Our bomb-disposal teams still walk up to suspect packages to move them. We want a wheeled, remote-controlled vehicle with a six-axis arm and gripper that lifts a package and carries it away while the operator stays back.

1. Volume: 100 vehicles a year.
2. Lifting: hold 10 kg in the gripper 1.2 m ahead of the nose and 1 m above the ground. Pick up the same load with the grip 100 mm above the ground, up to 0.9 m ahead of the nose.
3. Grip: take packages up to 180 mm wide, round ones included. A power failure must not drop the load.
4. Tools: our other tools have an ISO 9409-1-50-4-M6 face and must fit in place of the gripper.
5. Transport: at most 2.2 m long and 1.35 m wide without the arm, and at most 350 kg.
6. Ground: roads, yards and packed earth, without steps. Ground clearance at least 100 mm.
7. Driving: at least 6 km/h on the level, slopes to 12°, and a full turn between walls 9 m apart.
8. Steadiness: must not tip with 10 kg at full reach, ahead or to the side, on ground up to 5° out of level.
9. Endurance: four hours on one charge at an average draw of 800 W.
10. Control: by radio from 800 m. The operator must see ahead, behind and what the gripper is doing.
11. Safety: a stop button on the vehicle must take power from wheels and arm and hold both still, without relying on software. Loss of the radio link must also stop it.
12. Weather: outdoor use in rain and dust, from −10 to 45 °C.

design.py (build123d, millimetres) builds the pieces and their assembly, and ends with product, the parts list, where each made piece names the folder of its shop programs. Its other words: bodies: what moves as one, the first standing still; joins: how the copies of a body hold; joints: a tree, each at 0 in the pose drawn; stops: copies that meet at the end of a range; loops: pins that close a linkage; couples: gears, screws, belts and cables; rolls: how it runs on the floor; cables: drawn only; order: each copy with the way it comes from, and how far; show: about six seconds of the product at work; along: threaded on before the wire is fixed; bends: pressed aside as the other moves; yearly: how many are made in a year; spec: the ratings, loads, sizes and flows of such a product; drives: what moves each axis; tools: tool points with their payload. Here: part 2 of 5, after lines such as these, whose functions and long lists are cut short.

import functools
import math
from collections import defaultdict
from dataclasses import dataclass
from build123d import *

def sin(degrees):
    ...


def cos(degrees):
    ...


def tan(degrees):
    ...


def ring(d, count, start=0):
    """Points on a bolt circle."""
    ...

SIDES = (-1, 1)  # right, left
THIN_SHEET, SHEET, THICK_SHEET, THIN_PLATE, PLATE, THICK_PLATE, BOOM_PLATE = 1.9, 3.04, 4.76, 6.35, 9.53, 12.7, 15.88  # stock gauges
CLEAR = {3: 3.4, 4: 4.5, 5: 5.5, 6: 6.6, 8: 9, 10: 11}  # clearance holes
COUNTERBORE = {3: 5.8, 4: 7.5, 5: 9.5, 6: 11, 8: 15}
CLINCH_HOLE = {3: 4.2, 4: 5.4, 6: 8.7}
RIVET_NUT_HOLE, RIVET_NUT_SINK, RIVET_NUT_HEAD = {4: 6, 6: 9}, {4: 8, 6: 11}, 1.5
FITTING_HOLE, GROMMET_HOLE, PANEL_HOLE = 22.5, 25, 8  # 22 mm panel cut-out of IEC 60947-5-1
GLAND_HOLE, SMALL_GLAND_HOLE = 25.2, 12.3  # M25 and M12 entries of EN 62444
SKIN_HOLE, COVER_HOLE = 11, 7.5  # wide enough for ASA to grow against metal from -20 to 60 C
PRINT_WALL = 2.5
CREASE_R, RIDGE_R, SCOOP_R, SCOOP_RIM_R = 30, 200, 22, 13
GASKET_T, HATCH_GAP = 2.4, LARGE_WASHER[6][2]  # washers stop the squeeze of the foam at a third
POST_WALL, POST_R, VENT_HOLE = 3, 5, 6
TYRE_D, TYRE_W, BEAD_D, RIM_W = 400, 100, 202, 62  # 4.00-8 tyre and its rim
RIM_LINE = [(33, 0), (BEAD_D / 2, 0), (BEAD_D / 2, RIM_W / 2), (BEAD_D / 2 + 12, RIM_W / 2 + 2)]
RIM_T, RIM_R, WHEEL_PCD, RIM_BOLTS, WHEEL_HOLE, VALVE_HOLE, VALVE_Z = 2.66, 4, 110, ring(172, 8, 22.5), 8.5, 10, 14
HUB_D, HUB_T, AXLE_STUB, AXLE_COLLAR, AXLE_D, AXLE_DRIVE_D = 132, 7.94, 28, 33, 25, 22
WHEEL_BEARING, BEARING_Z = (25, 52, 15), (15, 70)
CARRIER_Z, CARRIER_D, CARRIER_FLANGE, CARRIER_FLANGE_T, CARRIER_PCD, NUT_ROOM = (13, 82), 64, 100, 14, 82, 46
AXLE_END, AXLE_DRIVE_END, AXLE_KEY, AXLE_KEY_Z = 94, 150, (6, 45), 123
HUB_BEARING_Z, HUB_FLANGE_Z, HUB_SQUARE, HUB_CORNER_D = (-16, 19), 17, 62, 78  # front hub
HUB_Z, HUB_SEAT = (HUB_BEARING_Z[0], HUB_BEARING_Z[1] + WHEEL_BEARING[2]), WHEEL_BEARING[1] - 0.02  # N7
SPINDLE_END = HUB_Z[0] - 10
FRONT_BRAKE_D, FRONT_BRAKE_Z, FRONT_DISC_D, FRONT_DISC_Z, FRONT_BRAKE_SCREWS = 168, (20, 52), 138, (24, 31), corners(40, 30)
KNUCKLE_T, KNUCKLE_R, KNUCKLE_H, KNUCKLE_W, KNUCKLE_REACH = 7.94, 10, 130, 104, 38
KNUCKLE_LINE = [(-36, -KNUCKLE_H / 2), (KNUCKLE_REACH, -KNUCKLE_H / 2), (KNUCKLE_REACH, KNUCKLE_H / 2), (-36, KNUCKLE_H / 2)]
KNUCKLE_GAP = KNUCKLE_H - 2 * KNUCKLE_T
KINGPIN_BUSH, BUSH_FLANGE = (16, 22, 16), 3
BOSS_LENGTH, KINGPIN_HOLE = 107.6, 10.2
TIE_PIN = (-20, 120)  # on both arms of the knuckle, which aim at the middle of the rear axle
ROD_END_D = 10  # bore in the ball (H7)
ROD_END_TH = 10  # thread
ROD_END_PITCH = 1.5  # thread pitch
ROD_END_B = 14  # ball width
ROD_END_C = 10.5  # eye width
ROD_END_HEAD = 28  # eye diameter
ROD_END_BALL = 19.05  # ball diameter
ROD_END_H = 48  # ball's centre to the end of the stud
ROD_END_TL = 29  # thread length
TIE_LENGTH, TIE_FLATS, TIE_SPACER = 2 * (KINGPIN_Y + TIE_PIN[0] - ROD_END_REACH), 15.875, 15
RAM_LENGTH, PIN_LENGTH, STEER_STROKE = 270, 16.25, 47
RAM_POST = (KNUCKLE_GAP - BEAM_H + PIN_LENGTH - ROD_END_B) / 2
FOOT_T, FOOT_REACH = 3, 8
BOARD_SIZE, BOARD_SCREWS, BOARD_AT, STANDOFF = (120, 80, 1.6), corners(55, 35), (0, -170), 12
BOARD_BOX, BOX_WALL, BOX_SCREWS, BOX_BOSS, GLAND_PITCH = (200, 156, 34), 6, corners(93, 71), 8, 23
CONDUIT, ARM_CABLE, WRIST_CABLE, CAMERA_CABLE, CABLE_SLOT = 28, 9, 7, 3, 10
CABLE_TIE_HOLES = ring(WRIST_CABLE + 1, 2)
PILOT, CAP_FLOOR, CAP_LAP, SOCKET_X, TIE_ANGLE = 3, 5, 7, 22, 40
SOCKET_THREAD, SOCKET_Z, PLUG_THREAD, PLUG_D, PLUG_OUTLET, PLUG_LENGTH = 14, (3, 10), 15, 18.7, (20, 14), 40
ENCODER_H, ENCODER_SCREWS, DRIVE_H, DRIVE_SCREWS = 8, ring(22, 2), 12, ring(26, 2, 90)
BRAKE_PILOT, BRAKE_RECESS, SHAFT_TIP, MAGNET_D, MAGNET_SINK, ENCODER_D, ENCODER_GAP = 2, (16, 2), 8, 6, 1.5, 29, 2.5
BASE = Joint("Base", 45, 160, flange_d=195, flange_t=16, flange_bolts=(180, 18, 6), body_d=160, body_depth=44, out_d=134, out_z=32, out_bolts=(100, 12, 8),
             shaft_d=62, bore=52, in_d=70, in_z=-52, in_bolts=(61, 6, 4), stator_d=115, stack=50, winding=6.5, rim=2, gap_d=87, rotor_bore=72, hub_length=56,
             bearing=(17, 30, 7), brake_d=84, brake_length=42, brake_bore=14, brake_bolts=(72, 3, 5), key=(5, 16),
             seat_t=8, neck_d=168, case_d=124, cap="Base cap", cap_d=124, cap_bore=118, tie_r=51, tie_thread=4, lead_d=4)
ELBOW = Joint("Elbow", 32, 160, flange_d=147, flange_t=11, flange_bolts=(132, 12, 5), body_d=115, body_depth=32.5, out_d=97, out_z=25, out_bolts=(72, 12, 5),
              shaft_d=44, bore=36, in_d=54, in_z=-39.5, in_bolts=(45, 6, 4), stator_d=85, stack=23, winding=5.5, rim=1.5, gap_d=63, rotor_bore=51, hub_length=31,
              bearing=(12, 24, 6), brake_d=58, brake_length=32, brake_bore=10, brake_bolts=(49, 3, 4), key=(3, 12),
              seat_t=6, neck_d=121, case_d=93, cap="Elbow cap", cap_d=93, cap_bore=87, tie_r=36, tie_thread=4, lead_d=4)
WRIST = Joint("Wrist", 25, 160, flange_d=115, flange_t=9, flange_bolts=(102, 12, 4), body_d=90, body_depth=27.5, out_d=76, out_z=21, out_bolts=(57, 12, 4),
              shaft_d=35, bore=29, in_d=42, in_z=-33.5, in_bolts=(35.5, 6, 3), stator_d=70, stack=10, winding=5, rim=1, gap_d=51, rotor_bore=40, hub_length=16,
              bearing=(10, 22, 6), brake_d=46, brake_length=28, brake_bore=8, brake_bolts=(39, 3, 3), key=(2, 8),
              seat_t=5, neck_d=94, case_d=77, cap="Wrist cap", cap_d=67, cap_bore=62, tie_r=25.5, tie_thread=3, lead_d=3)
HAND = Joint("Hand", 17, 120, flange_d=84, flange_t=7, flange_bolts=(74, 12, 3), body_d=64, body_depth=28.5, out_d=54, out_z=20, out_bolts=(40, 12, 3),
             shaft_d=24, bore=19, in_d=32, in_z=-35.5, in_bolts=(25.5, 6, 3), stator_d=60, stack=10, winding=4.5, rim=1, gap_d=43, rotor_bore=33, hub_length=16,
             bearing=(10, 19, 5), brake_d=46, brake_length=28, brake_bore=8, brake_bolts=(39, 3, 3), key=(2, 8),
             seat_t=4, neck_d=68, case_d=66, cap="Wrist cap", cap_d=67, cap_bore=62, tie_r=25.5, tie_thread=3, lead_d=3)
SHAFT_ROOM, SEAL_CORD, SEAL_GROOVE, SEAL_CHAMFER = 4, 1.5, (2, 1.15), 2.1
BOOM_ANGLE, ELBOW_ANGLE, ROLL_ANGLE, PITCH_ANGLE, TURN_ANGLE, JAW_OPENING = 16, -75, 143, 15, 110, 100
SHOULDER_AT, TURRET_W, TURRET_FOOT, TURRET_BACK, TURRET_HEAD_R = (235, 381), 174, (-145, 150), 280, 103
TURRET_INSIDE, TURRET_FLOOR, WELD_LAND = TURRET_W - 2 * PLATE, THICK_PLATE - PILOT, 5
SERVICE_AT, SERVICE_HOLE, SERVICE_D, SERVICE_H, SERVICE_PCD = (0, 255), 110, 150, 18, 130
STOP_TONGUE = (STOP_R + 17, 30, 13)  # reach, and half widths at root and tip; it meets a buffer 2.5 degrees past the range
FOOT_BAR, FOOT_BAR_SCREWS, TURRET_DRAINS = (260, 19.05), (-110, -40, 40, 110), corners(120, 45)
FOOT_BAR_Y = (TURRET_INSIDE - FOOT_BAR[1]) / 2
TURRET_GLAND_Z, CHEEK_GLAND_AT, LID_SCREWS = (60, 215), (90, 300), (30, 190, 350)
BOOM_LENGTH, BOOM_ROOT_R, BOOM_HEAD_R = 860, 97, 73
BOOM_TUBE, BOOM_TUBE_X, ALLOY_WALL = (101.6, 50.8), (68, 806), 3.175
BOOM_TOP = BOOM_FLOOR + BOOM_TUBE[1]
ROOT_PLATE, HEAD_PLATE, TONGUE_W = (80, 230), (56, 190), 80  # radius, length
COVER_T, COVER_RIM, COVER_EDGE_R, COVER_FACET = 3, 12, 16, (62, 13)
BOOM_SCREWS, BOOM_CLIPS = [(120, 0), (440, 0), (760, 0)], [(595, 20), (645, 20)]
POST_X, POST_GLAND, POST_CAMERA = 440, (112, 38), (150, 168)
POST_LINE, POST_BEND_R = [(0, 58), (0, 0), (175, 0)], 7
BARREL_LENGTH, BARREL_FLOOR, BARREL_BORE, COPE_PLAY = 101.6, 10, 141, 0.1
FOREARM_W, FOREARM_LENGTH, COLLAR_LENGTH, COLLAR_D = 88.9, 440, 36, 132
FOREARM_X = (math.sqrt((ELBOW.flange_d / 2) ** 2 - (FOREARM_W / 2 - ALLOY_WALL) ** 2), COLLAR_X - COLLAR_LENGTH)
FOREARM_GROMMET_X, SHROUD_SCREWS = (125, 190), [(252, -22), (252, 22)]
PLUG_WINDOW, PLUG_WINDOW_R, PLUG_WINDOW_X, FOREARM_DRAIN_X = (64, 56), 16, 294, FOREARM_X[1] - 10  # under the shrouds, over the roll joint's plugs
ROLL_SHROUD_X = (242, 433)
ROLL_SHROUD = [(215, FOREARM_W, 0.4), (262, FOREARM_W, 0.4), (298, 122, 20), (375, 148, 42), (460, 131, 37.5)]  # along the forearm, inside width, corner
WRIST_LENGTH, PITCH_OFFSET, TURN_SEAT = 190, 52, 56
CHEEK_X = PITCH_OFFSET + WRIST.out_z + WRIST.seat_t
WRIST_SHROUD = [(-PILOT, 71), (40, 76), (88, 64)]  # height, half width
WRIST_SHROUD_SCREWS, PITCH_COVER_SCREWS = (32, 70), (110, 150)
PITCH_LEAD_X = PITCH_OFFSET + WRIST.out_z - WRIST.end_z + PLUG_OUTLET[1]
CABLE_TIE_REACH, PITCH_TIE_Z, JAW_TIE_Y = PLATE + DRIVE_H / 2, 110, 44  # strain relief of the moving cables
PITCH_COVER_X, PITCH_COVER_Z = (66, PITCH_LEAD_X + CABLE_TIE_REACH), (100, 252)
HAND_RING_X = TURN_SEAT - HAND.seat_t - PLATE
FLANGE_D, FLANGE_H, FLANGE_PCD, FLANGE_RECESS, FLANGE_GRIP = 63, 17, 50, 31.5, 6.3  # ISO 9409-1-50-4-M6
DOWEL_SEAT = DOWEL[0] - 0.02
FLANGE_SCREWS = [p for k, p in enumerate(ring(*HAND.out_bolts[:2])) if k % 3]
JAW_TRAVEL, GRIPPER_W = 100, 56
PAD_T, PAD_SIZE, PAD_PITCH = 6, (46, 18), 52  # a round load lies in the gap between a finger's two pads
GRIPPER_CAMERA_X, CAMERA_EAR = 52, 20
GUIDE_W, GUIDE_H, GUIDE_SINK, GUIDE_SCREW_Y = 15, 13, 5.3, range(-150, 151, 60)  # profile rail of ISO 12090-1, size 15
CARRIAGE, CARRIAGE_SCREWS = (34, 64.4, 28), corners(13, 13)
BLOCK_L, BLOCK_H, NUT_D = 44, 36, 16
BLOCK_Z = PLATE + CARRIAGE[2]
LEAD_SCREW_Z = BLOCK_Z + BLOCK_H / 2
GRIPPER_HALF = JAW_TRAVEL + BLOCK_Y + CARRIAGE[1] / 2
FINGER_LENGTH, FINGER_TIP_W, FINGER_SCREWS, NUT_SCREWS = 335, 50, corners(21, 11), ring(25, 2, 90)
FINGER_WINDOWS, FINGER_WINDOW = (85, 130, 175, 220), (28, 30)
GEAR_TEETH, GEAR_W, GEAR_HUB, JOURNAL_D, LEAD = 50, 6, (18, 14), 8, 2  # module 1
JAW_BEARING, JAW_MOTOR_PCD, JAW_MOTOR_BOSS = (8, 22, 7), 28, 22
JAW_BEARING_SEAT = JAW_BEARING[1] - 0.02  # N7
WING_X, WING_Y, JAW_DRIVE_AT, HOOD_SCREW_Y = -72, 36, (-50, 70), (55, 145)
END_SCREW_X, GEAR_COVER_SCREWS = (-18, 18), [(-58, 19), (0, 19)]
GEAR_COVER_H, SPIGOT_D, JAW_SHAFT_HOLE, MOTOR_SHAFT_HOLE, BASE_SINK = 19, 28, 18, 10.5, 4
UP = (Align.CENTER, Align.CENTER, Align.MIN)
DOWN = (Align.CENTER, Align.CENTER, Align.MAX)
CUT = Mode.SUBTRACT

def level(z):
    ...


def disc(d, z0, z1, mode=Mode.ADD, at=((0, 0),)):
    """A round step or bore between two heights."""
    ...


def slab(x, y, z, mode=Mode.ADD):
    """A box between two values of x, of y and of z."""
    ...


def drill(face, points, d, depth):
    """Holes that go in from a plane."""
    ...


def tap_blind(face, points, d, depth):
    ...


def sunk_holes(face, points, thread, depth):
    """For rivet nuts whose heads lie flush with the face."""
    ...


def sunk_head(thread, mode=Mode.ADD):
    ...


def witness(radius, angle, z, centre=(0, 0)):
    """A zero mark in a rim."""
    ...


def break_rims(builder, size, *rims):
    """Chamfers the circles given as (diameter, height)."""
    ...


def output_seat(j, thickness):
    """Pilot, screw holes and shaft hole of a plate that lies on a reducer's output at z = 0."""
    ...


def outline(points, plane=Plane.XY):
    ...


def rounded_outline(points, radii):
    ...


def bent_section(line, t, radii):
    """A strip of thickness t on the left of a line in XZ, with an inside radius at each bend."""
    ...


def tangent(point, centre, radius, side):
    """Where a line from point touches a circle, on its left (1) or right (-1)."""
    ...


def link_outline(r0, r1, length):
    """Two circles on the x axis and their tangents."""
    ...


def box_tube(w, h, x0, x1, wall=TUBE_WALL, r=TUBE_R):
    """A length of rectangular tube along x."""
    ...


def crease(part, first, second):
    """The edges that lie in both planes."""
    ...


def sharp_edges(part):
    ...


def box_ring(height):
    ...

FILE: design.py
def make_board_gasket():
    with BuildPart() as gasket:
        box_ring(GASKET_T)
        disc(BOX_BOSS + 0.4, 0, GASKET_T, CUT, BOX_SCREWS)
    return gasket.part


def make_board_cover():
    with BuildPart() as cover:
        with BuildSketch():
            RectangleRounded(*BOARD_BOX[:2], 7)
        extrude(amount=SHEET)
        disc(CLEAR[4], 0, SHEET, CUT, BOX_SCREWS)
    return cover.part


# ================================================================ RUNNING GEAR
def make_rim_half():
    with BuildPart() as rim:
        revolve(bent_section(RIM_LINE, RIM_T, [RIM_R] * 2), Axis.Z)
        disc(WHEEL_HOLE, 0, RIM_T, CUT, ring(WHEEL_PCD, 4))
        disc(CLEAR[8], 0, RIM_T, CUT, RIM_BOLTS)
        drill(Plane.YZ.offset(BEAD_D / 2 + 1), [(0, VALVE_Z)], VALVE_HOLE, 5)
    return rim.part


def make_hub_flange():
    with BuildPart() as hub:
        disc(HUB_D, 0, HUB_T)
        disc(AXLE_STUB + 0.2, 0, HUB_T, CUT)
        disc(8, 0, HUB_T, CUT, ring(WHEEL_PCD, 4))
    return hub.part


def keyseat(shaft_d, z, key):
    """For a parallel key of DIN 6885, on the +x side."""
    with BuildSketch(Plane((shaft_d / 2, 0, z), x_dir=(0, 0, 1), z_dir=(1, 0, 0)), mode=Mode.PRIVATE) as slot:
        SlotOverall(key[1], key[0])
    extrude(slot.sketch, -0.6 * key[0], mode=CUT)


def make_rear_axle():
    nut_z = BEARING_Z[1] + WHEEL_BEARING[2]
    with BuildPart() as shaft:
        disc(AXLE_STUB, -6, RIM_T + HUB_T)
        disc(AXLE_COLLAR, RIM_T + HUB_T, BEARING_Z[0])
        disc(AXLE_D + 0.01, BEARING_Z[0], nut_z - 3)  # k5
        disc(AXLE_D, nut_z - 3, AXLE_END)  # M25 x 1.5
        disc(AXLE_DRIVE_D - 0.02, AXLE_END, AXLE_DRIVE_END)
        break_rims(shaft, 1, (AXLE_STUB, -6), (AXLE_D, AXLE_END), (AXLE_DRIVE_D - 0.02, AXLE_DRIVE_END))
        keyseat(AXLE_DRIVE_D, AXLE_KEY_Z, AXLE_KEY)
    return shaft.part


def make_front_axle():
    """A fixed stub, welded into the knuckle."""
    web = FRONT_BRAKE_Z[1]
    with BuildPart() as stub:
        disc(AXLE_D, SPINDLE_END, HUB_Z[1])  # h6, with M25 x 1.5 at its end
        disc(AXLE_COLLAR, HUB_Z[1], web)
        disc(AXLE_STUB - 0.1, web, web + KNUCKLE_T - 3)
        break_rims(stub, 1, (AXLE_D, SPINDLE_END), (AXLE_STUB - 0.1, web + KNUCKLE_T - 3))
    return stub.part


def hub_square(play, z0, z1, mode=Mode.ADD):
    """The square on the front hub that turns the brake's disc."""
    with BuildSketch(level(z0), mode=Mode.PRIVATE) as square:
        Rectangle(HUB_SQUARE + play, HUB_SQUARE + play)
        Circle((HUB_CORNER_D + play) / 2, mode=Mode.INTERSECT)
    extrude(square.sketch, z1 - z0, mode=mode)


def make_front_hub():
    low, high = HUB_Z
    with BuildPart() as hub:
        disc(CARRIER_D, low, RIM_T)
        disc(HUB_D, RIM_T, HUB_FLANGE_Z)
        hub_square(0, HUB_FLANGE_Z, high)
        disc(NUT_ROOM, low, high, CUT)
        for z in HUB_BEARING_Z:
            disc(HUB_SEAT, z, z + WHEEL_BEARING[2], CUT)
        break_rims(hub, 0.5, (CARRIER_D, low), (HUB_SEAT, low), (HUB_SEAT, high))
        disc(8, RIM_T, HUB_FLANGE_Z, CUT, ring(WHEEL_PCD, 4))
    return hub.part


def make_bearing_carrier():
    low, high = CARRIER_Z
    with BuildPart() as carrier:
        disc(CARRIER_D, low, high)
        disc(CARRIER_FLANGE, high - CARRIER_FLANGE_T, high)
        disc(NUT_ROOM, low, high, CUT)
        disc(WHEEL_BEARING[1], BEARING_Z[0], high, CUT)  # H7
        break_rims(carrier, 0.5, (CARRIER_D, low), (CARRIER_FLANGE, high), (CARRIER_FLANGE, high - CARRIER_FLANGE_T), (WHEEL_BEARING[1], high))
        disc(8, high - CARRIER_FLANGE_T, high, CUT, ring(CARRIER_PCD, 4, 45))
    return carrier.part


def sleeve(outside, bore, length):
    with BuildPart() as tube:
        disc(outside, 0, length)
        disc(bore, 0, length, CUT)
        break_rims(tube, 0.5, (outside, 0), (outside, length))
    return tube.part


def bearing_spacer(seats):
    return sleeve(31, AXLE_D + 0.2, seats[1] - seats[0] - WHEEL_BEARING[2])


def make_inner_spacer():
    return bearing_spacer(BEARING_Z)


def make_hub_spacer():
    return bearing_spacer(HUB_BEARING_Z)


def make_outer_spacer():
    return sleeve(WHEEL_BEARING[1] - 0.2, NUT_ROOM, BEARING_Z[1] - BEARING_Z[0] - WHEEL_BEARING[2])


def make_kingpin_sleeve():
    return sleeve(KINGPIN_BUSH[0] - 0.06, KINGPIN_HOLE, KNUCKLE_GAP)  # at fitting it is faced to suit its bent fork


def make_actuator_post():
    return sleeve(22, KINGPIN_HOLE, RAM_POST)


def make_tie_rod_spacer():
    return sleeve(22, KINGPIN_HOLE, TIE_SPACER)


def make_knuckle():
    half, inboard, tip = KNUCKLE_W / 2, KNUCKLE_LINE[0][0], TIE_PIN[1] + 16
    plan = [(KNUCKLE_REACH + 1, -half), (KNUCKLE_REACH + 1, half), (12, half), (TIE_PIN[0] + 15, tip), (inboard, tip), (inboard, half), (-24, 0), (-24, -half)]
    web = Plane.YZ.offset(KNUCKLE_REACH)
    with BuildPart() as knuckle:
        extrude(bent_section(KNUCKLE_LINE, KNUCKLE_T, [KNUCKLE_R] * 2), 150, both=True)
        extrude(rounded_outline(plan, [0, 0, 6, 12, 12, 20, 20, 12]), KNUCKLE_H, both=True, mode=Mode.INTERSECT)
        drill(web, [(0, 0)], AXLE_STUB, KNUCKLE_T)
        drill(web, FRONT_BRAKE_SCREWS, CLEAR[8], KNUCKLE_T)
        drill(level(KNUCKLE_H / 2), [(0, 0), TIE_PIN], KINGPIN_HOLE, KNUCKLE_H)
    return knuckle.part


def make_tie_rod():
    with BuildPart() as rod:
        Box(TIE_LENGTH, TIE_FLATS, TIE_FLATS)
        for s in SIDES:
            tap_blind(Plane((s * TIE_LENGTH / 2, 0, 0), z_dir=(s, 0, 0)), [(0, 0)], 10, 24)
    return rod.part


# ================================================================ JOINTS
def motor_housing(j):
    spigot, (groove_w, groove_depth) = j.cap_bore - 0.1, SEAL_GROOVE
    with BuildPart() as housing:
        disc(j.flange_d, -j.seat_t, 0)
        disc(j.neck_d - 0.08, -j.body_depth - 4, 0)
        disc(j.case_d, j.back_z + CAP_LAP, 0)
        disc(spigot - 2 * groove_depth, j.back_z, 0)
        disc(spigot, j.back_z, j.back_z + 2.5)
        disc(spigot, j.back_z + 2.5 + groove_w, 0)
        disc(j.body_d + 0.02, -j.body_depth - 1, 0, CUT)  # H7, centres on the reducer
        disc(j.stator_d + 0.06, j.stack_z, 0, CUT)  # the stator is bonded in
        disc(j.stator_d - 2 * j.rim, j.floor_z, 0, CUT)
        disc(j.bearing[1] + 0.03, j.back_z, 0, CUT)  # the tail bearing finds its place, and retaining compound keeps it there
        disc(j.brake_d + 0.04, j.back_z, j.brake_z, CUT)  # centres the brake, and through it the encoder
        break_rims(housing, SEAL_CHAMFER, (j.body_d + 0.02, 0))  # holds the O-ring against the reducer's flange
        break_rims(housing, 0.5, (j.flange_d, 0), (j.stator_d + 0.06, -j.body_depth - 1), (spigot, j.back_z))
        break_rims(housing, 0.8, (j.bearing[1] + 0.03, j.floor_z))
        break_rims(housing, 0.3, (j.brake_d + 0.04, j.back_z))
        break_rims(housing, 0.4, (j.neck_d - 0.08, -j.body_depth - 4))
        disc(CLEAR[j.flange_bolts[2]], -j.seat_t, 0, CUT, ring(*j.flange_bolts[:2]))
        disc(j.brake_bolts[2], j.back_z, j.floor_z, CUT, ring(*j.brake_bolts[:2], 30))
        disc(j.tie_thread, j.back_z, j.floor_z, CUT, j.ties)
        disc(j.lead_hole, j.back_z, j.floor_z, CUT, [(0, j.tie_r)])
    return housing.part


def rotor_shaft(j):
    journal, hub_end, seat = j.bearing[0], j.in_z - j.hub_length, j.rotor_bore - 0.04
    neck_z, magnet_z = j.tail_z + BRAKE_RECESS[1] + 1, j.tail_z - ENCODER_GAP
    with BuildPart() as shaft:
        disc(j.in_d + 5, j.rotor_z + j.stack + 4, j.in_z + PILOT)
        disc(seat, hub_end, j.in_z)
        disc(journal + 2.5, j.floor_z - 1, j.in_z)
        disc(journal + 0.01, j.back_z + 2, j.in_z)  # k5
        disc(j.brake_bore - 0.02, neck_z, j.in_z)
        disc(SHAFT_TIP - 0.02, magnet_z - MAGNET_SINK, j.in_z)
        disc(MAGNET_D + 0.1, magnet_z - MAGNET_SINK, magnet_z, CUT)  # centres the encoder's magnet
        disc(j.in_d + 0.02, j.in_z, j.in_z + PILOT, CUT)  # H7, centres on the reducer's input
        break_rims(shaft, 0.4, (j.in_d + 0.02, j.in_z + PILOT), (journal + 0.01, j.back_z + 2), (j.brake_bore - 0.02, neck_z))
        break_rims(shaft, 0.3, (SHAFT_TIP - 0.02, magnet_z - MAGNET_SINK))
        disc(j.in_bolts[2] + 0.2, hub_end, j.in_z, CUT, ring(*j.in_bolts[:2]))
        if j.in_grip < j.hub_length:
            disc(COUNTERBORE[j.in_bolts[2]], hub_end, j.in_z - j.in_grip, CUT, ring(*j.in_bolts[:2]))
        keyseat(j.brake_bore, j.key_z, j.key)
    return shaft.part


def joint_cap(j):
    height = j.back_z + CAP_LAP - j.end_z
    with BuildPart() as cap:
        disc(j.cap_d, 0, height)
        disc(j.cap_bore, CAP_FLOOR, height, CUT)
        break_rims(cap, 2, (j.cap_d, 0))
        break_rims(cap, 0.8, (j.cap_bore, height))
        disc(CLEAR[j.tie_thread], 0, CAP_FLOOR, CUT, j.ties)
        disc(CLEAR[3], 0, CAP_FLOOR, CUT, DRIVE_SCREWS)
        disc(SOCKET_THREAD, 0, CAP_FLOOR, CUT, ring(2 * SOCKET_X, 2))  # M14 x 1, for the bus sockets
    return cap.part


def make_encoder_seat():
    """Centres the encoder on the brake, and keeps it off the brake's magnet."""
    spigot, rim = BRAKE_RECESS[0] - 0.04, ENCODER_GAP + 1
    with BuildPart() as seat:
        disc(ENCODER_D + 3, 0, rim)
        disc(spigot, 0.2 - BRAKE_RECESS[1], 0)
        disc(ENCODER_D + 0.04, ENCODER_GAP, rim, CUT)
        disc(SHAFT_TIP + 4, -BRAKE_RECESS[1], rim, CUT)
        break_rims(seat, 0.3, (spigot, 0.2 - BRAKE_RECESS[1]), (ENCODER_D + 0.04, rim))
        disc(CLEAR[3], 0, ENCODER_GAP, CUT, ENCODER_SCREWS)
    return seat.part


def make_base_motor_housing():
    return motor_housing(BASE)


def make_base_rotor_shaft():
    return rotor_shaft(BASE)


def make_base_cap():
    return joint_cap(BASE)


def make_elbow_motor_housing():
    return motor_housing(ELBOW)


def make_elbow_rotor_shaft():
    return rotor_shaft(ELBOW)


def make_elbow_cap():
    return joint_cap(ELBOW)


def make_wrist_motor_housing():
    return motor_housing(WRIST)


def make_wrist_rotor_shaft():
    return rotor_shaft(WRIST)


def make_wrist_cap():
    return joint_cap(WRIST)


def make_hand_motor_housing():
    return motor_housing(HAND)


def make_hand_rotor_shaft():
    return rotor_shaft(HAND)


# ================================================================ TURRET; the side view has x forward and y up from the turret joint's output
TURRET_TOE, TURRET_NAPE = (TURRET_FOOT[1], TURRET_FLOOR), (TURRET_FOOT[0], TURRET_BACK)
TURRET_CHIN, TURRET_CROWN = tangent(TURRET_TOE, SHOULDER_AT, TURRET_HEAD_R, -1), tangent(TURRET_NAPE, SHOULDER_AT, TURRET_HEAD_R, 1)
LID_SLOPE = math.degrees(math.atan2(TURRET_CROWN[1] - TURRET_BACK, TURRET_CROWN[0] - TURRET_FOOT[0]))
FRONT_SLOPE = math.degrees(math.atan2(TURRET_CHIN[1] - TURRET_FLOOR, TURRET_CHIN[0] - TURRET_FOOT[1]))
HOOD_R = TURRET_HEAD_R - WELD_LAND


def turret_front_line():
    """The outer face of the front wall: up from the base, round the shoulder and a little way under the lid."""
    up, back = Vector(cos(FRONT_SLOPE), sin(FRONT_SLOPE)), Vector(-cos(LID_SLOPE), -sin(LID_SLOPE))
    reach = HOOD_R * tan((180 + LID_SLOPE - FRONT_SLOPE) / 2)
    chin = Vector(*SHOULDER_AT) + Vector(up.Y, -up.X) * HOOD_R
    points = chin - up * ((chin.Y - TURRET_FLOOR) / up.Y), chin + up * reach, chin + up * reach + back * (reach + 20)
    return [(p.X, p.Y) for p in points]


def turret_cheek():
    """The blank of either cheek, with the threads for the lid in its edge."""
    with BuildSketch(mode=Mode.PRIVATE) as side:
        with BuildLine():
            Polyline(TURRET_CROWN, TURRET_NAPE, (TURRET_FOOT[0], TURRET_FLOOR), TURRET_TOE, TURRET_CHIN)
            ThreePointArc(TURRET_CHIN, (SHOULDER_AT[0], SHOULDER_AT[1] + TURRET_HEAD_R), TURRET_CROWN)
        make_face()
    extrude(side.sketch, PLATE, dir=(0, 0, 1))
    edge = Plane((*TURRET_NAPE, PLATE / 2), x_dir=(cos(LID_SLOPE), sin(LID_SLOPE), 0), z_dir=(-sin(LID_SLOPE), cos(LID_SLOPE), 0))
    tap_blind(edge, [(x, 0) for x in LID_SCREWS], 4, 9)


def make_turret_drive_cheek():
    shoulder, service = Plane((*SHOULDER_AT, PLATE)), Plane((*SERVICE_AT, PLATE))
    with BuildPart() as cheek:
        turret_cheek()
        drill(shoulder, [(0, 0)], BASE.neck_d, PLATE)
        break_rims(cheek, 0.5, (BASE.neck_d, PLATE))
        drill(shoulder, ring(*BASE.flange_bolts[:2]), BASE.flange_bolts[2], PLATE)
        drill(service, [(0, 0)], SERVICE_HOLE, PLATE)
        drill(service, ring(SERVICE_PCD, 6), 4, PLATE)
        witness(TURRET_HEAD_R, 90, PLATE / 2, SHOULDER_AT)
    return cheek.part


def make_turret_far_cheek():
    with BuildPart() as cheek:
        turret_cheek()
        disc(BASE.cap_d + 3, 0, PLATE, CUT, [SHOULDER_AT])
        disc(GLAND_HOLE, 0, PLATE, CUT, [(CHEEK_GLAND_AT[0], CHEEK_GLAND_AT[1] + s * SOCKET_X) for s in SIDES])
    return cheek.part


def foot_bar_screws():
    return [(x, s * FOOT_BAR_Y) for s in SIDES for x in FOOT_BAR_SCREWS]


def make_turret_base():
    back, front, half = TURRET_FOOT[0] - 6, TURRET_FOOT[1] + 6, TURRET_W / 2 + 10
    reach, root, tip = STOP_TONGUE
    side = [(reach, tip), (front, root), (front, half), (back, half)]
    with BuildPart() as base:
        extrude(Pos(0, 0, -PILOT) * rounded_outline(side + [(x, -y) for x, y in side[::-1]], [4, 10, 10, 10, 10, 10, 10, 4]), THICK_PLATE)
        output_seat(BASE, THICK_PLATE)
        break_rims(base, 0.5, (BASE.out_d + 0.04, -PILOT))
        disc(8, -PILOT, THICK_PLATE, CUT, foot_bar_screws())
        disc(CLEAR[8], -PILOT, THICK_PLATE, CUT, TURRET_DRAINS)
        witness(-back, 180, PILOT)
    return base.part


def make_turret_foot():
    length, side = FOOT_BAR
    with BuildPart() as bar:
        Box(length, side, side)
        disc(CLEAR[8], -side, side, CUT, [(x, 0) for x in FOOT_BAR_SCREWS])
    return bar.part


def make_turret_front():
    with BuildPart() as front:
        extrude(bent_section(turret_front_line(), SHEET, [HOOD_R - SHEET]), TURRET_INSIDE / 2, both=True)
    return front.part


def make_turret_back():
    with BuildPart() as back:
        slab((-TURRET_INSIDE / 2, TURRET_INSIDE / 2), (TURRET_FLOOR, TURRET_BACK), (0, SHEET))
        disc(GLAND_HOLE, 0, SHEET, CUT, [(0, z) for z in TURRET_GLAND_Z])
    return back.part


def lid_screws():
    return [(x, s * (TURRET_W - PLATE) / 2) for x in LID_SCREWS for s in SIDES]


def make_turret_lid():
    with BuildPart() as lid:
        slab((-3, math.dist(TURRET_NAPE, TURRET_CROWN)), (-TURRET_W / 2 - 2, TURRET_W / 2 + 2), (0, SHEET))
        fillet(lid.edges().filter_by(Axis.Z), 4)
        disc(CLEAR[4] + 0.5, 0, SHEET, CUT, lid_screws())
    return lid.part


def make_service_cover():
    with BuildPart() as cover:
        disc(SERVICE_D, 0, 6)
        disc(SERVICE_HOLE + 6, 0, SERVICE_H)
        disc(SERVICE_HOLE - 6, 0, SERVICE_H - 5, CUT)
        break_rims(cover, 5, (SERVICE_HOLE + 6, SERVICE_H))
        break_rims(cover, 2, (SERVICE_D, 6))
        disc(CLEAR[4], 0, 6, CUT, ring(SERVICE_PCD, 6))
    return cover.part


# ================================================================ BOOM; x runs from shoulder to elbow, z outward from both reducers' outputs
def boom_plate(j, radius, length, mark):
    with BuildPart() as plate:
        extrude(Pos(0, 0, -PILOT) * link_outline(radius, TONGUE_W / 2 - 10, length - TONGUE_W / 2 + 10), BOOM_PLATE, dir=(0, 0, 1))
        output_seat(j, BOOM_PLATE)
        break_rims(plate, 0.5, (j.out_d + 0.04, -PILOT))
        witness(radius, mark, PILOT)
    return plate.part


def make_boom_root_plate():
    return boom_plate(BASE, *ROOT_PLATE, mark=90)


def make_boom_head_plate():
    return boom_plate(ELBOW, *HEAD_PLATE, mark=-90)


def make_boom_tube():
    with BuildPart() as tube:
        box_tube(*BOOM_TUBE, *BOOM_TUBE_X, wall=ALLOY_WALL, r=0)
        sunk_holes(level(BOOM_TUBE[1] / 2), BOOM_SCREWS, 4, ALLOY_WALL)
        sunk_holes(-level(-BOOM_TUBE[1] / 2), [(x, -y) for x, y in BOOM_CLIPS], 4, ALLOY_WALL)
    return tube.part


def make_boom_back():
    with BuildPart() as back:
        extrude(link_outline(BOOM_ROOT_R - COVER_T - 1.5, BOOM_HEAD_R - COVER_T - 1.5, BOOM_LENGTH), THIN_SHEET, dir=(0, 0, 1))
        for place, (radius, length) in ((Pos(), ROOT_PLATE), (Pos(BOOM_LENGTH, 0) * Rot(0, 0, 180), HEAD_PLATE)):
            extrude(place * link_outline(radius + 6, TONGUE_W / 2 - 4, length - TONGUE_W / 2 + 10), THIN_SHEET, both=True, mode=CUT)
        disc(COVER_HOLE, 0, THIN_SHEET, CUT, BOOM_CLIPS)
    return back.part


@functools.cache
def boom_form(inset):
    """The boom's skin as one solid that runs on below the cover's rim."""
    top, skirt, draft = BOOM_TOP + COVER_T, 25, 3
    grow = skirt * tan(draft) - inset / cos(draft)
    with BuildPart() as form:
        extrude(Pos(0, 0, COVER_RIM - skirt) * link_outline(BOOM_ROOT_R + grow, BOOM_HEAD_R + grow, BOOM_LENGTH), top - inset - COVER_RIM + skirt, taper=draft)
        slope = Plane((COVER_FACET[0], 0, top), z_dir=(-sin(COVER_FACET[1]), 0, cos(COVER_FACET[1]))).offset(-inset)
        split(bisect_by=slope, keep=Keep.BOTTOM)
        fillet(crease(form.part, slope, level(top - inset)), CREASE_R - inset)
        fillet([e for e in sharp_edges(form.part) if (e @ 0.5).Z > COVER_RIM], COVER_EDGE_R - inset)
    return form.part


def make_boom_cover():
    outer, inner = boom_form(0), boom_form(COVER_T)
    with BuildPart() as cover:
        add(outer)
        split(bisect_by=level(COVER_RIM))
        add(inner, mode=CUT)
        for hole, at in zip((COVER_HOLE, CLEAR[4], COVER_HOLE), BOOM_SCREWS):  # the middle screw locates it
            disc(hole, BOOM_TOP - 1, BOOM_TOP + 2 * COVER_T, CUT, [at])
    return cover.part


def make_camera_post():
    x, y = POST_CAMERA
    blank = [(-1, 0), (75, 0), (75, 80), (x - 10, y - 12), (x + 25, y - 12), (x + 25, y + 10), (x - 35, y + 10), (50, 105), (26, 105), (26, 132), (-1, 132)]
    with BuildPart() as post:
        extrude(bent_section(POST_LINE, THICK_SHEET, [POST_BEND_R]), 200, both=True)
        extrude(rounded_outline(blank, [0, 5, 10, 10, 5, 5, 20, 10, 5, 3, 0]), 60, both=True, mode=Mode.INTERSECT)
        slab((-2, 14), (-1, 2 * POST_GLAND[0] - 132), (-1, 60), CUT)  # the flange stands only above the boom
        drill(Plane.YZ.offset(THICK_SHEET), [POST_GLAND], GLAND_HOLE, THICK_SHEET)
        disc(CLEAR[3], 0, THICK_SHEET, CUT, [(x + s * 13, y) for s in SIDES])
    return post.part


# ================================================================ FOREARM
def make_elbow_barrel():
    with BuildPart() as barrel:
        disc(ELBOW.flange_d, -BARREL_LENGTH, 0)
        disc(BARREL_BORE, -BARREL_LENGTH, -BARREL_FLOOR, CUT)
        disc(ELBOW.neck_d, -BARREL_FLOOR, 0, CUT)
        break_rims(barrel, 0.5, (ELBOW.neck_d, 0), (ELBOW.flange_d, -BARREL_LENGTH))
        disc(ELBOW.flange_bolts[2], -BARREL_FLOOR, 0, CUT, ring(*ELBOW.flange_bolts[:2]))
        witness(ELBOW.flange_d / 2, 90, -BARREL_FLOOR / 2)
    return barrel.part


def make_barrel_end():
    with BuildPart() as end:
        disc(BARREL_BORE - 0.2, 0, SHEET)
        disc(ELBOW.cap_d + 3, 0, SHEET, CUT)
    return end.part


def make_forearm_tube():
    with BuildPart() as tube:
        box_tube(FOREARM_W, FOREARM_W, *FOREARM_X, wall=ALLOY_WALL, r=0)
        disc(ELBOW.flange_d + COPE_PLAY, -FOREARM_W, FOREARM_W, CUT)  # coped to the barrel
        disc(GROMMET_HOLE, -FOREARM_W, 0, CUT, [(x, 0) for x in FOREARM_GROMMET_X])
        for face in (level(FOREARM_W / 2), -level(-FOREARM_W / 2)):
            sunk_holes(face, SHROUD_SCREWS, 4, ALLOY_WALL)
        with BuildSketch():
            with Locations((PLUG_WINDOW_X, 0)):
                RectangleRounded(*PLUG_WINDOW, PLUG_WINDOW_R)
        extrude(amount=FOREARM_W, both=True, mode=CUT)
        drill(Plane.XZ.offset(FOREARM_W / 2), [(FOREARM_DRAIN_X, 0)], VENT_HOLE - 1, ALLOY_WALL)
    return tube.part


def make_roll_collar():
    with BuildPart() as collar:
        disc(WRIST.flange_d - 3, -COLLAR_LENGTH, 0)
        disc(COLLAR_D, -COLLAR_LENGTH, 6 - COLLAR_LENGTH)
        disc(WRIST.neck_d, 7 - COLLAR_LENGTH, 0, CUT)
        disc(WRIST.case_d + 3, -COLLAR_LENGTH, 0, CUT)
        break_rims(collar, 0.5, (WRIST.neck_d, 0))
        witness((WRIST.flange_d - 3) / 2, 180, -16)
        tap_blind(Plane.XY, ring(*WRIST.flange_bolts[:2]), WRIST.flange_bolts[2], 8)
    return collar.part


def roll_form(grow):
    """The upper half of the room round the roll joint, eight-sided and with draft; it runs on past both ends and below the parting."""
    def section(x, width, corner):
        top, cut = width / 2 + grow, corner + grow * (2 - math.sqrt(2))
        side = [(top + 0.8 + (top - cut + 25) * tan(3), -25), (top + 0.8, top - cut), (top + 0.8 - cut, top)]
        return outline(side + [(-y, z) for y, z in side[::-1]], Plane.YZ.offset(x))

    with BuildPart() as form:
        loft([section(*row) for row in ROLL_SHROUD], ruled=True)
    return form.part


def make_roll_shroud():
    """One of two like halves."""
    outer, inner = roll_form(COVER_T), roll_form(0)
    with BuildPart() as shroud:
        add(outer)
        slab(ROLL_SHROUD_X, (-100, 100), (0.4, 100), Mode.INTERSECT)
        add(inner, mode=CUT)
        disc(COVER_HOLE, 0, FOREARM_W, CUT, SHROUD_SCREWS)
    return shroud.part


# ================================================================ WRIST; z runs on along the forearm, x along the pitch axis toward its motor
def make_wrist_foot():
    half, end, r = WRIST.flange_d / 2, CHEEK_X + THICK_PLATE + 6, WRIST.body_d / 2
    touch = tangent((CHEEK_X - 10, half), (0, 0), r, -1)
    with BuildPart() as foot:
        with BuildSketch(level(-PILOT)):
            with BuildLine():
                Polyline((touch[0], -touch[1]), (CHEEK_X - 10, -half), (end, -half), (end, half), (CHEEK_X - 10, half), touch)
                ThreePointArc(touch, (-r, 0), (touch[0], -touch[1]))
            make_face()
        extrude(amount=THICK_PLATE)
        output_seat(WRIST, THICK_PLATE)
        break_rims(foot, 0.5, (WRIST.out_d + 0.04, -PILOT))
        witness(r, 180, PILOT)
    return foot.part


def make_wrist_cheek():
    half = WRIST.flange_d / 2
    with BuildPart() as cheek:
        disc(WRIST.flange_d, 0, THICK_PLATE)
        slab((TURRET_FLOOR - WRIST_LENGTH, 0), (-half, half), (0, THICK_PLATE))
        disc(WRIST.neck_d, 0, THICK_PLATE, CUT)
        break_rims(cheek, 0.5, (WRIST.neck_d, THICK_PLATE))
        disc(WRIST.flange_bolts[2], 0, THICK_PLATE, CUT, ring(*WRIST.flange_bolts[:2]))
        witness(half, 90, THICK_PLATE / 2)
        for s in SIDES:
            edge = Plane((-WRIST_LENGTH, s * half, THICK_PLATE / 2), x_dir=(1, 0, 0), z_dir=(0, s, 0))
            tap_blind(edge, [(z, 0) for z in WRIST_SHROUD_SCREWS + PITCH_COVER_SCREWS], 4, 9)
    return cheek.part


def make_wrist_shroud():
    def section(z, half, inset):
        a, b, flat, end = half - inset, (half - inset) * tan(22.5), WRIST.flange_d / 2 + PRINT_WALL - inset, CHEEK_X + THICK_PLATE + inset
        side = [(end, flat), (CHEEK_X - 12, flat), (b, a), (-b, a), (-a, b)]
        return outline(side + [(x, -y) for x, y in side[::-1]], level(z))

    (top, top_half) = WRIST_SHROUD[-1]
    with BuildPart() as shroud:
        loft([section(z, half, 0) for z, half in WRIST_SHROUD], ruled=True)
        loft([section(z, half, PRINT_WALL) for z, half in WRIST_SHROUD[:-1] + [(top - PRINT_WALL, top_half + 0.5)]], ruled=True, mode=CUT)
        slab((CHEEK_X - 0.4, CHEEK_X + 20), (-WRIST.flange_d / 2, WRIST.flange_d / 2), (0, top), CUT)
        with BuildSketch(Plane.XZ):  # vents
            with Locations(*[(x, 38) for x in (-14, 12, 40, 56)]):
                SlotOverall(52, 7, rotation=90)
        extrude(amount=100, both=True, mode=CUT)
        drill(Plane.XZ.offset(100), [(CHEEK_X + THICK_PLATE / 2, z) for z in WRIST_SHROUD_SCREWS], CLEAR[4], 200)
    return shroud.part

def make_pitch_cover():
    (x0, x1), (z0, z1), half = PITCH_COVER_X, PITCH_COVER_Z, WRIST.flange_d / 2
    with BuildPart() as cover:
        slab((x0, x1), (-half - PRINT_WALL, half + PRINT_WALL), (z0, z1))
        chamfer(cover.edges().filter_by(Axis.X).group_by(Axis.Z)[-1], 16)
        chamfer(cover.edges().group_by(Axis.X)[-1], 3)
        with BuildPart(mode=CUT) as room:
            slab((x0, x1 - 4), (-half, half), (z0 + PRINT_WALL, z1 - PRINT_WALL))
            chamfer(room.edges().filter_by(Axis.X).group_by(Axis.Z)[-1], 15)
        slab((x0, CHEEK_X + THICK_PLATE + 0.5), (-half, half), (z0, z0 + PRINT_WALL), CUT)
        with BuildSketch(level(z0)):  # open to the cheek, so that the cover slides off with the cables plugged in
            with Locations((PITCH_LEAD_X, 0)):
                SlotCenterToCenter(2 * SOCKET_X, CABLE_SLOT, rotation=90)
                Rectangle(PITCH_LEAD_X - x0, CABLE_SLOT, align=(Align.MAX, Align.CENTER))
        extrude(amount=PRINT_WALL, mode=CUT)
        for y in (-SOCKET_X, SOCKET_X):  # a saddle for each cable, and holes for its tie
            slab((PITCH_LEAD_X + WRIST_CABLE / 2, x1 - 4), (y - 3, y + 3), (z0 + PRINT_WALL, PITCH_TIE_Z + 6))
            drill(Plane.YZ.offset(x1), [(y + across, PITCH_TIE_Z) for across, _ in CABLE_TIE_HOLES], CLEAR[3], CABLE_TIE_REACH)
        drill(Plane.XZ.offset(100), [(CHEEK_X + THICK_PLATE / 2, z) for z in PITCH_COVER_SCREWS], CLEAR[4], 200)
    return cover.part


def make_hand_plate():
    half = HAND.flange_d / 2
    with BuildPart() as plate:
        disc(HAND.flange_d, -PILOT, PLATE - PILOT)
        slab((0, HAND_RING_X + PLATE), (-half, half), (-PILOT, PLATE - PILOT))
        output_seat(WRIST, PLATE)
        break_rims(plate, 0.5, (WRIST.out_d + 0.04, -PILOT))
        witness(half, 90, PILOT)
    return plate.part


def make_hand_ring():
    half = HAND.flange_d / 2
    with BuildPart() as holder:
        disc(HAND.flange_d, 0, PLATE)
        slab((0, PITCH_OFFSET - PLATE + PILOT), (-half, half), (0, PLATE))
        disc(HAND.neck_d, 0, PLATE, CUT)
        break_rims(holder, 0.5, (HAND.neck_d, PLATE))
        disc(HAND.flange_bolts[2], 0, PLATE, CUT, ring(*HAND.flange_bolts[:2]))
        witness(half, 180, PLATE / 2)
    return holder.part


def make_tool_flange():
    with BuildPart() as flange:
        disc(FLANGE_D, -PILOT, FLANGE_H)
        disc(HAND.out_d + 0.04, -PILOT, 0, CUT)
        disc(HAND.shaft_d + 3, 0, FLANGE_H, CUT)
        disc(FLANGE_RECESS, FLANGE_H - 6, FLANGE_H, CUT)
        break_rims(flange, 0.5, (FLANGE_D, FLANGE_H), (FLANGE_D, -PILOT), (FLANGE_RECESS, FLANGE_H), (HAND.out_d + 0.04, -PILOT))
        disc(CLEAR[3], 0, FLANGE_H, CUT, FLANGE_SCREWS)
        disc(COUNTERBORE[3], FLANGE_GRIP, FLANGE_H, CUT, FLANGE_SCREWS)
        tap_blind(level(FLANGE_H), ring(FLANGE_PCD, 4, 45), 6, 11)
        drill(level(FLANGE_H), [(FLANGE_PCD / 2, 0)], 6, 8)
        witness(FLANGE_D / 2, 180 - TURN_ANGLE, PILOT)
    return flange.part


# ================================================================ GRIPPER
def make_gripper_base():
    half, end, ear = GRIPPER_W / 2, GRIPPER_HALF + PLATE, GRIPPER_CAMERA_X + CAMERA_EAR
    plan = [(-half, -end), (half, -end), (half, -30), (ear, -CAMERA_EAR), (ear, CAMERA_EAR), (half, 30), (half, end), (WING_X, end), (WING_X, WING_Y), (-half, WING_Y)]
    with BuildPart() as base:
        extrude(rounded_outline(plan, [2, 2, 8, 14, 14, 8, 2, 2, 2, 8]), PLATE)
        disc(FITTING_HOLE, 0, PLATE, CUT, [(GRIPPER_CAMERA_X, 0)])
        disc(SPIGOT_D, 0, PLATE, CUT)
        disc(DOWEL_SEAT, 0, PLATE, CUT, [(FLANGE_PCD / 2, 0)])
        disc(CLEAR[6], 0, PLATE, CUT, ring(FLANGE_PCD, 4, 45))
        drill(level(PLATE), ring(FLANGE_PCD, 4, 45), COUNTERBORE[6], BASE_SINK)
        disc(4, 0, PLATE, CUT, [(0, y) for y in GUIDE_SCREW_Y])
        disc(CLEAR[5], 0, PLATE, CUT, [(x, s * (GRIPPER_HALF + PLATE / 2)) for x in END_SCREW_X for s in SIDES])
        disc(CLEAR[3], 0, PLATE, CUT, [(JAW_DRIVE_AT[0] + x, JAW_DRIVE_AT[1] + y) for x, y in DRIVE_SCREWS])
        disc(CLEAR[3], 0, PLATE, CUT, [(JAW_DRIVE_AT[0] + x, JAW_TIE_Y) for x, _ in CABLE_TIE_HOLES])
        tap_blind(Plane((WING_X, 0, PLATE / 2), x_dir=(0, 1, 0), z_dir=(-1, 0, 0)), [(y, 0) for y in HOOD_SCREW_Y], 4, 9)
    return base.part


def make_tool_spigot():
    """Solid, so that it shuts the hollow shaft of the last joint."""
    with BuildPart() as spigot:
        disc(FLANGE_RECESS - 0.04, -5, 0)
        disc(SPIGOT_D + 0.05, 0, 9)
        break_rims(spigot, 0.6, (FLANGE_RECESS - 0.04, -5), (SPIGOT_D + 0.05, 9))
    return spigot.part


def end_plate(x0):
    """Stands on the base, with the lead screw's bearing in the face at z = 0."""
    top = BLOCK_Z + BLOCK_H + 8
    extrude(rounded_outline([(x0, PLATE), (GRIPPER_W / 2, PLATE), (GRIPPER_W / 2, top), (x0, top)], [0, 0, 14, 14]), -PLATE)
    disc(JAW_BEARING_SEAT, -JAW_BEARING[2], 0, CUT, [(0, LEAD_SCREW_Z)])
    disc(JAW_SHAFT_HOLE, -PLATE, 0, CUT, [(0, LEAD_SCREW_Z)])
    tap_blind(Plane((0, PLATE, -PLATE / 2), x_dir=(1, 0, 0), z_dir=(0, -1, 0)), [(x, 0) for x in END_SCREW_X], 5, 12)


def make_idle_end_plate():
    with BuildPart() as plate:
        end_plate(-GRIPPER_W / 2)
        break_rims(plate, 0.5, (JAW_BEARING_SEAT, 0))
    return plate.part


def make_drive_end_plate():
    motor = Plane((-GEAR_TEETH, LEAD_SCREW_Z, 0))
    with BuildPart() as plate:
        end_plate(WING_X - 6)
        break_rims(plate, 0.5, (JAW_BEARING_SEAT, 0))
        drill(motor, [(0, 0)], JAW_MOTOR_BOSS + 0.04, 3)
        drill(motor, [(0, 0)], MOTOR_SHAFT_HOLE, PLATE)
        drill(motor, ring(JAW_MOTOR_PCD, 4, 45), CLEAR[3], PLATE)
        drill(-motor.offset(-PLATE), ring(JAW_MOTOR_PCD, 4, 45), COUNTERBORE[3], 3.2)
        disc(4, -PLATE, 0, CUT, GEAR_COVER_SCREWS)
    return plate.part


def make_jaw_block():
    """About the lead screw's axis; the finger lies on the face at -y."""
    face = Plane.XZ.offset(BLOCK_L / 2)
    with BuildPart() as block:
        Box(GRIPPER_W, BLOCK_L, BLOCK_H)
        drill(face, [(0, 0)], NUT_D + 0.5, BLOCK_L)
        drill(face, NUT_SCREWS, CLEAR[4], BLOCK_L)
        tap_blind(face, FINGER_SCREWS, 5, 11)
        drill(level(BLOCK_H / 2), CARRIAGE_SCREWS, CLEAR[4], BLOCK_H)
    return block.part


def make_finger():
    """The lead screw passes at the origin; the face at z = 0 lies on the jaw block."""
    root, tip, heel = GRIPPER_W / 2, FINGER_TIP_W / 2, -BLOCK_H / 2
    side = [(11, 19), (11, heel), (root, heel), (root, FINGER_WINDOWS[-1]), (tip, FINGER_LENGTH)]
    with BuildPart() as finger:
        extrude(rounded_outline(side + [(-x, y) for x, y in side[::-1]], [9, 2, 2, 0, 8, 8, 0, 2, 2, 9]), THICK_PLATE, dir=(0, 0, 1))
        with BuildSketch():
            with Locations(*[(0, y) for y in FINGER_WINDOWS]):
                RectangleRounded(*FINGER_WINDOW, 7)
        extrude(amount=THICK_PLATE, mode=CUT)
        disc(CLEAR[5], 0, THICK_PLATE, CUT, FINGER_SCREWS)
        drill(level(THICK_PLATE), FINGER_SCREWS, COUNTERBORE[5], 5.7)
    return finger.part


def make_finger_pad():
    with BuildPart() as pad:
        with BuildSketch():
            RectangleRounded(*PAD_SIZE, 6)
        extrude(amount=PAD_T)
    return pad.part


def make_jaw_gear():
    """Module 1, 20 degrees, with 0.1 of backlash."""
    pitch_r = GEAR_TEETH / 2

    def flank(r, tooth, side):
        pressure = math.acos(pitch_r * cos(20) / r)
        half = math.degrees((math.pi / 2 - 0.1) / GEAR_TEETH + tan(20) - math.radians(20) - math.tan(pressure) + pressure)
        return r * cos(360 * tooth / GEAR_TEETH + side * half), r * sin(360 * tooth / GEAR_TEETH + side * half)

    radii, edges = (pitch_r - 1.25, pitch_r, pitch_r + 1), []
    for k in range(GEAR_TEETH):
        edges += [Edge.make_three_point_arc(*[flank(r, k, -1) for r in radii]), Edge.make_line(flank(radii[2], k, -1), flank(radii[2], k, 1)),
                  Edge.make_three_point_arc(*[flank(r, k, 1) for r in radii[::-1]]), Edge.make_line(flank(radii[0], k, 1), flank(radii[0], k + 1, -1))]
    with BuildPart() as gear:
        extrude(Face(Wire(edges)), GEAR_W, dir=(0, 0, 1))
        disc(GEAR_HUB[0], 0, GEAR_HUB[1])
        disc(JOURNAL_D, 0, GEAR_HUB[1], CUT)
        drill(Plane.YZ.offset(GEAR_HUB[0] / 2), [(0, GEAR_HUB[1] - 4)], 4, GEAR_HUB[0] / 2)
    return gear.part


def make_gear_cover():
    r = GEAR_TEETH / 2 + 2
    plan = [(-GEAR_TEETH - r - 2, PLATE), (r + 2, PLATE), (r + 2, LEAD_SCREW_Z + r + 2), (-GEAR_TEETH - r - 2, LEAD_SCREW_Z + r + 2)]
    with BuildPart() as cover:
        extrude(rounded_outline(plan, [3, 3, 16, 16]), FOOT_T)
        for grow, height, mode in ((2, GEAR_COVER_H, Mode.ADD), (0, GEAR_COVER_H - 2, CUT)):
            with BuildSketch():
                with Locations((-GEAR_TEETH / 2, LEAD_SCREW_Z)):
                    SlotCenterToCenter(GEAR_TEETH, 2 * (r + grow) - 0.4)
            extrude(amount=height, mode=mode)
        disc(CLEAR[4], 0, FOOT_T, CUT, [(-GEAR_TEETH - x, z) for x, z in GEAR_COVER_SCREWS])
    return cover.part


def make_motor_hood():
    inner, top = -GRIPPER_W / 2 - 1, LEAD_SCREW_Z + 23
    with BuildPart() as hood:
        slab((WING_X - PRINT_WALL, inner), (WING_Y, GRIPPER_HALF - 0.5), (0, top))
        chamfer(hood.edges().filter_by(Axis.Y).group_by(Axis.Z)[-1], 2)
        slab((WING_X, inner - 2), (WING_Y + 2, GRIPPER_HALF), (0, top - 3), CUT)
        slab((WING_X, 0), (0, GRIPPER_HALF), (0, PLATE + 0.3), CUT)
        with BuildSketch(Plane.XZ.offset(-WING_Y)):  # notch over the cable
            with Locations((JAW_DRIVE_AT[0], PLATE)):
                SlotCenterToCenter(DRIVE_H, CABLE_SLOT, rotation=90)
        extrude(amount=-2, mode=CUT)
        drill(Plane.YZ.offset(WING_X), [(y, PLATE / 2) for y in HOOD_SCREW_Y], CLEAR[4], PRINT_WALL)
    return hood.part


# ================================================================ BOUGHT PARTS
CAP_HEAD = {3: (5.5, 2.5), 4: (7, 3), 5: (8.5, 4), 6: (10, 5), 8: (13, 6), 10: (16, 8)}  # head, key
BUTTON_HEAD = {4: (7.6, 2.2, 2.5), 6: (10.5, 3.3, 4)}  # head, height, key
LOCK_NUT = {8: (13, 6.8, 9.2), 10: (16, 8.4, 11.3)}  # flats, hexagon, over all
CLINCH_BODY = {4: (7.9, 2), 6: (11, 4)}
SUNK_HEAD, HINGE_SINK = 13.44, 12.8  # ISO 10642 M6, and its seat in a hinge
STEM, GLAND_STEM, GLAND_H = 14, 16, 36  # threaded stems of a panel fitting and a gland; a gland over its panel
# Thread, the length behind the face when set, and whether the head is countersunk.
RIVET_NUTS = {"Rivet nut M6": (6, 10.2, False), "Flush rivet nut M6": (6, 10.2, True), "Flush rivet nut M4": (4, 8.9, True)}


def hexagon(flats, z0, z1, mode=Mode.ADD):
    extrude(outline(ring(flats / cos(30), 6), level(z0)), z1 - z0, mode=mode)


def make_screw(standard, d, length):
    with BuildPart() as screw:
        disc(d, -length, 0)
        break_rims(screw, min(0.12 * d, 0.6), (d, -length))
        if standard == "ISO4762":
            disc(CAP_HEAD[d][0], 0, d)
            hexagon(CAP_HEAD[d][1], 0.45 * d, d, CUT)
        elif standard == "ISO7380":
            head, height, key = BUTTON_HEAD[d]
            with BuildSketch(Plane.XZ):
                with BuildLine():
                    Polyline((0.65 * key, height), (0, height), (0, 0), (head / 2, 0), (head / 2, 0.15 * height))
                    RadiusArc((0.65 * key, height), (head / 2, 0.15 * height), 0.6 * head)
                make_face()
            revolve(axis=Axis.Z)
            hexagon(key, 0.4 * height, height, CUT)
        elif standard == "ISO10642":
            Cone(d / 2, SUNK_HEAD / 2, (SUNK_HEAD - d) / 2, align=DOWN)
            hexagon(BUTTON_HEAD[d][2], -2.5, 0, CUT)
        else:
            hexagon(d / 2, -2, 0, CUT)
    return screw.part


def make_lock_nut(d):
    flats, height, overall = LOCK_NUT[d]
    with BuildPart() as nut:
        hexagon(flats, 0, height)
        disc(0.9 * flats, 0, overall)
        disc(d, 0, overall, CUT)
    return nut.part


def stepped(bore, *steps):
    """A round part from its steps (diameter, from, to)."""
    with BuildPart() as part:
        for step in steps:
            disc(*step)
        if bore:
            disc(bore, -500, 500, CUT)
    return part.part


def make_clinch_nut(d):
    return stepped(d, (CLINCH_BODY[d][0], 0, CLINCH_BODY[d][1]), (CLINCH_HOLE[d], -0.9, 0))


def make_rivet_nut(d, length, sunk):
    with BuildPart() as nut:
        disc(RIVET_NUT_HOLE[d], -length, 0)
        if sunk:
            sunk_head(d)
        else:
            disc(13, 0, RIVET_NUT_HEAD)
        disc(d, -length, RIVET_NUT_HEAD, CUT)
    return nut.part


def make_standoff():
    return stepped(3, (CLINCH_HOLE[3], 0, STANDOFF))


def make_pin(d, length):
    with BuildPart() as pin:
        disc(d, 0, length)
        break_rims(pin, d / 10, (d, 0), (d, length))
    return pin.part


def make_washer(bore, outside, thickness):
    return stepped(bore, (outside, 0, thickness))


def make_buffer(d, height, thread=6, stud=10):
    return stepped(0, (d, 0, height), (thread, -stud, 0))


def make_blanking_plug(j):
    hole = j.shaft_d + SHAFT_ROOM
    with BuildPart() as plug:
        disc(hole + 6, 0, 2)
        disc(hole, -4.5, 0)
        for z in (-4, -2):  # ribs
            disc(hole + 1.2, z, z + 1)
        disc(hole - 8, -4.5, 0, CUT)
    return plug.part


def make_grommet():
    return stepped(19, (GROMMET_HOLE + 5, 0, 2), (GROMMET_HOLE, -ALLOY_WALL, 0), (GROMMET_HOLE + 3, -ALLOY_WALL - 1.5, -ALLOY_WALL))


def make_bush(size):
    return stepped(size[0], (size[1] + 6, 0, BUSH_FLANGE), (size[1] + 0.045, BUSH_FLANGE - size[2], 0))  # s7


def make_inner_ring(size):
    return stepped(size[0], (size[0] + 0.32 * (size[1] - size[0]), 0, size[2]))


def make_outer_ring(size):
    return stepped(size[0] + 0.32 * (size[1] - size[0]) + 0.1, (size[1], 0, size[2]))


def make_shoulder_screw():
    with BuildPart() as screw:
        disc(16, PIN_LENGTH, PIN_LENGTH + 7)
        disc(9.96, 0, PIN_LENGTH)
        disc(8, -13, 0)
        hexagon(5, PIN_LENGTH + 3, PIN_LENGTH + 7, CUT)
    return screw.part


def make_rod_end_body():
    with BuildPart() as body:
        with Locations(Location((0, 0, 0), (90, 0, 0))):
            Cylinder(ROD_END_HEAD / 2, ROD_END_C)
        fillet(body.edges().filter_by(GeomType.CIRCLE), ROD_END_C * 0.15)
        with BuildSketch(Plane.XZ):  # half of the neck and stud, turned about z
            with BuildLine():
                Polyline((0, -ROD_END_BALL / 4 - ROD_END_HEAD / 4), (ROD_END_TH * 0.58, -ROD_END_BALL / 4 - ROD_END_HEAD / 4), (ROD_END_TH * 0.56, -ROD_END_HEAD / 2 - ROD_END_PITCH), (ROD_END_TH / 2, ROD_END_TL - ROD_END_H), (ROD_END_TH / 2, ROD_END_PITCH - ROD_END_H), (ROD_END_TH / 2 - ROD_END_PITCH * 0.7, -ROD_END_H), (0, -ROD_END_H), close=True)
            make_face()
        revolve(axis=Axis.Z)
        with Locations(Location((0, ROD_END_C / 2, 0), (90, 0, 0)), Location((0, -ROD_END_C / 2, 0), (90, 0, 0))):
            Cylinder(ROD_END_BALL * 0.35 + ROD_END_HEAD * 0.15, ROD_END_C * 0.1, mode=Mode.SUBTRACT)  # the race lies a little below the eye's faces
        Sphere(ROD_END_BALL / 2 + 0.03, mode=Mode.SUBTRACT)
    return body.part


def make_rod_end_ball():
    with BuildPart() as ball:
        Sphere(ROD_END_BALL / 2)
        Box(ROD_END_BALL, ROD_END_B, ROD_END_BALL, mode=Mode.INTERSECT)
        with Locations(Location((0, 0, 0), (90, 0, 0))):
            Cylinder(ROD_END_D / 2, ROD_END_B, mode=Mode.SUBTRACT)
    return ball.part


def make_thin_nut(d, flats, height):
    with BuildPart() as nut:
        hexagon(flats, 0, height)
        disc(d, 0, height, CUT)
    return nut.part


def make_key(size):
    with BuildPart() as key:
        with BuildSketch(Plane((-0.6 * size[0], 0, 0), x_dir=(0, 0, 1), z_dir=(1, 0, 0))):
            SlotOverall(size[1], size[0])
        extrude(amount=size[0])
    return key.part


def keyed_bore(d, key, z0, z1):
    disc(d, z0, z1, CUT)
    slab((0, d / 2 + 0.4 * key[0] + 0.2), (-key[0] / 2, key[0] / 2), (z0, z1), CUT)


def make_tyre():
    bead, crown, heel = BEAD_D / 2, TYRE_D / 2, RIM_W / 2
    side = [(bead, heel), RIM_LINE[-1], (bead + 30, TYRE_W / 2), (crown, TYRE_W / 2)]
    with BuildPart() as tyre:
        revolve(Plane.XZ * rounded_outline(side + [(r, -z) for r, z in side[::-1]], [RIM_R + 0.5, 0, 25, 36, 36, 25, 0, RIM_R + 0.5]), Axis.Z)
        with BuildSketch(Plane.XZ):  # tread grooves
            with Locations(*[(crown, z) for z in (-24, -8, 8, 24)]):
                Rectangle(10, 4)
        revolve(axis=Axis.Z, mode=CUT)
        with PolarLocations(crown, 20, 9):  # cross grooves part the shoulders into blocks
            with Locations(*[(0, 0, s * (TYRE_W / 2 - 17)) for s in SIDES]):
                Box(16, 9, TYRE_W / 2, mode=CUT)
        with Locations(Pos(bead + 1, 0, -VALVE_Z) * Rot(0, -90, 0)):  # valve
            Cylinder(4, 14, align=UP)
    return tyre.part
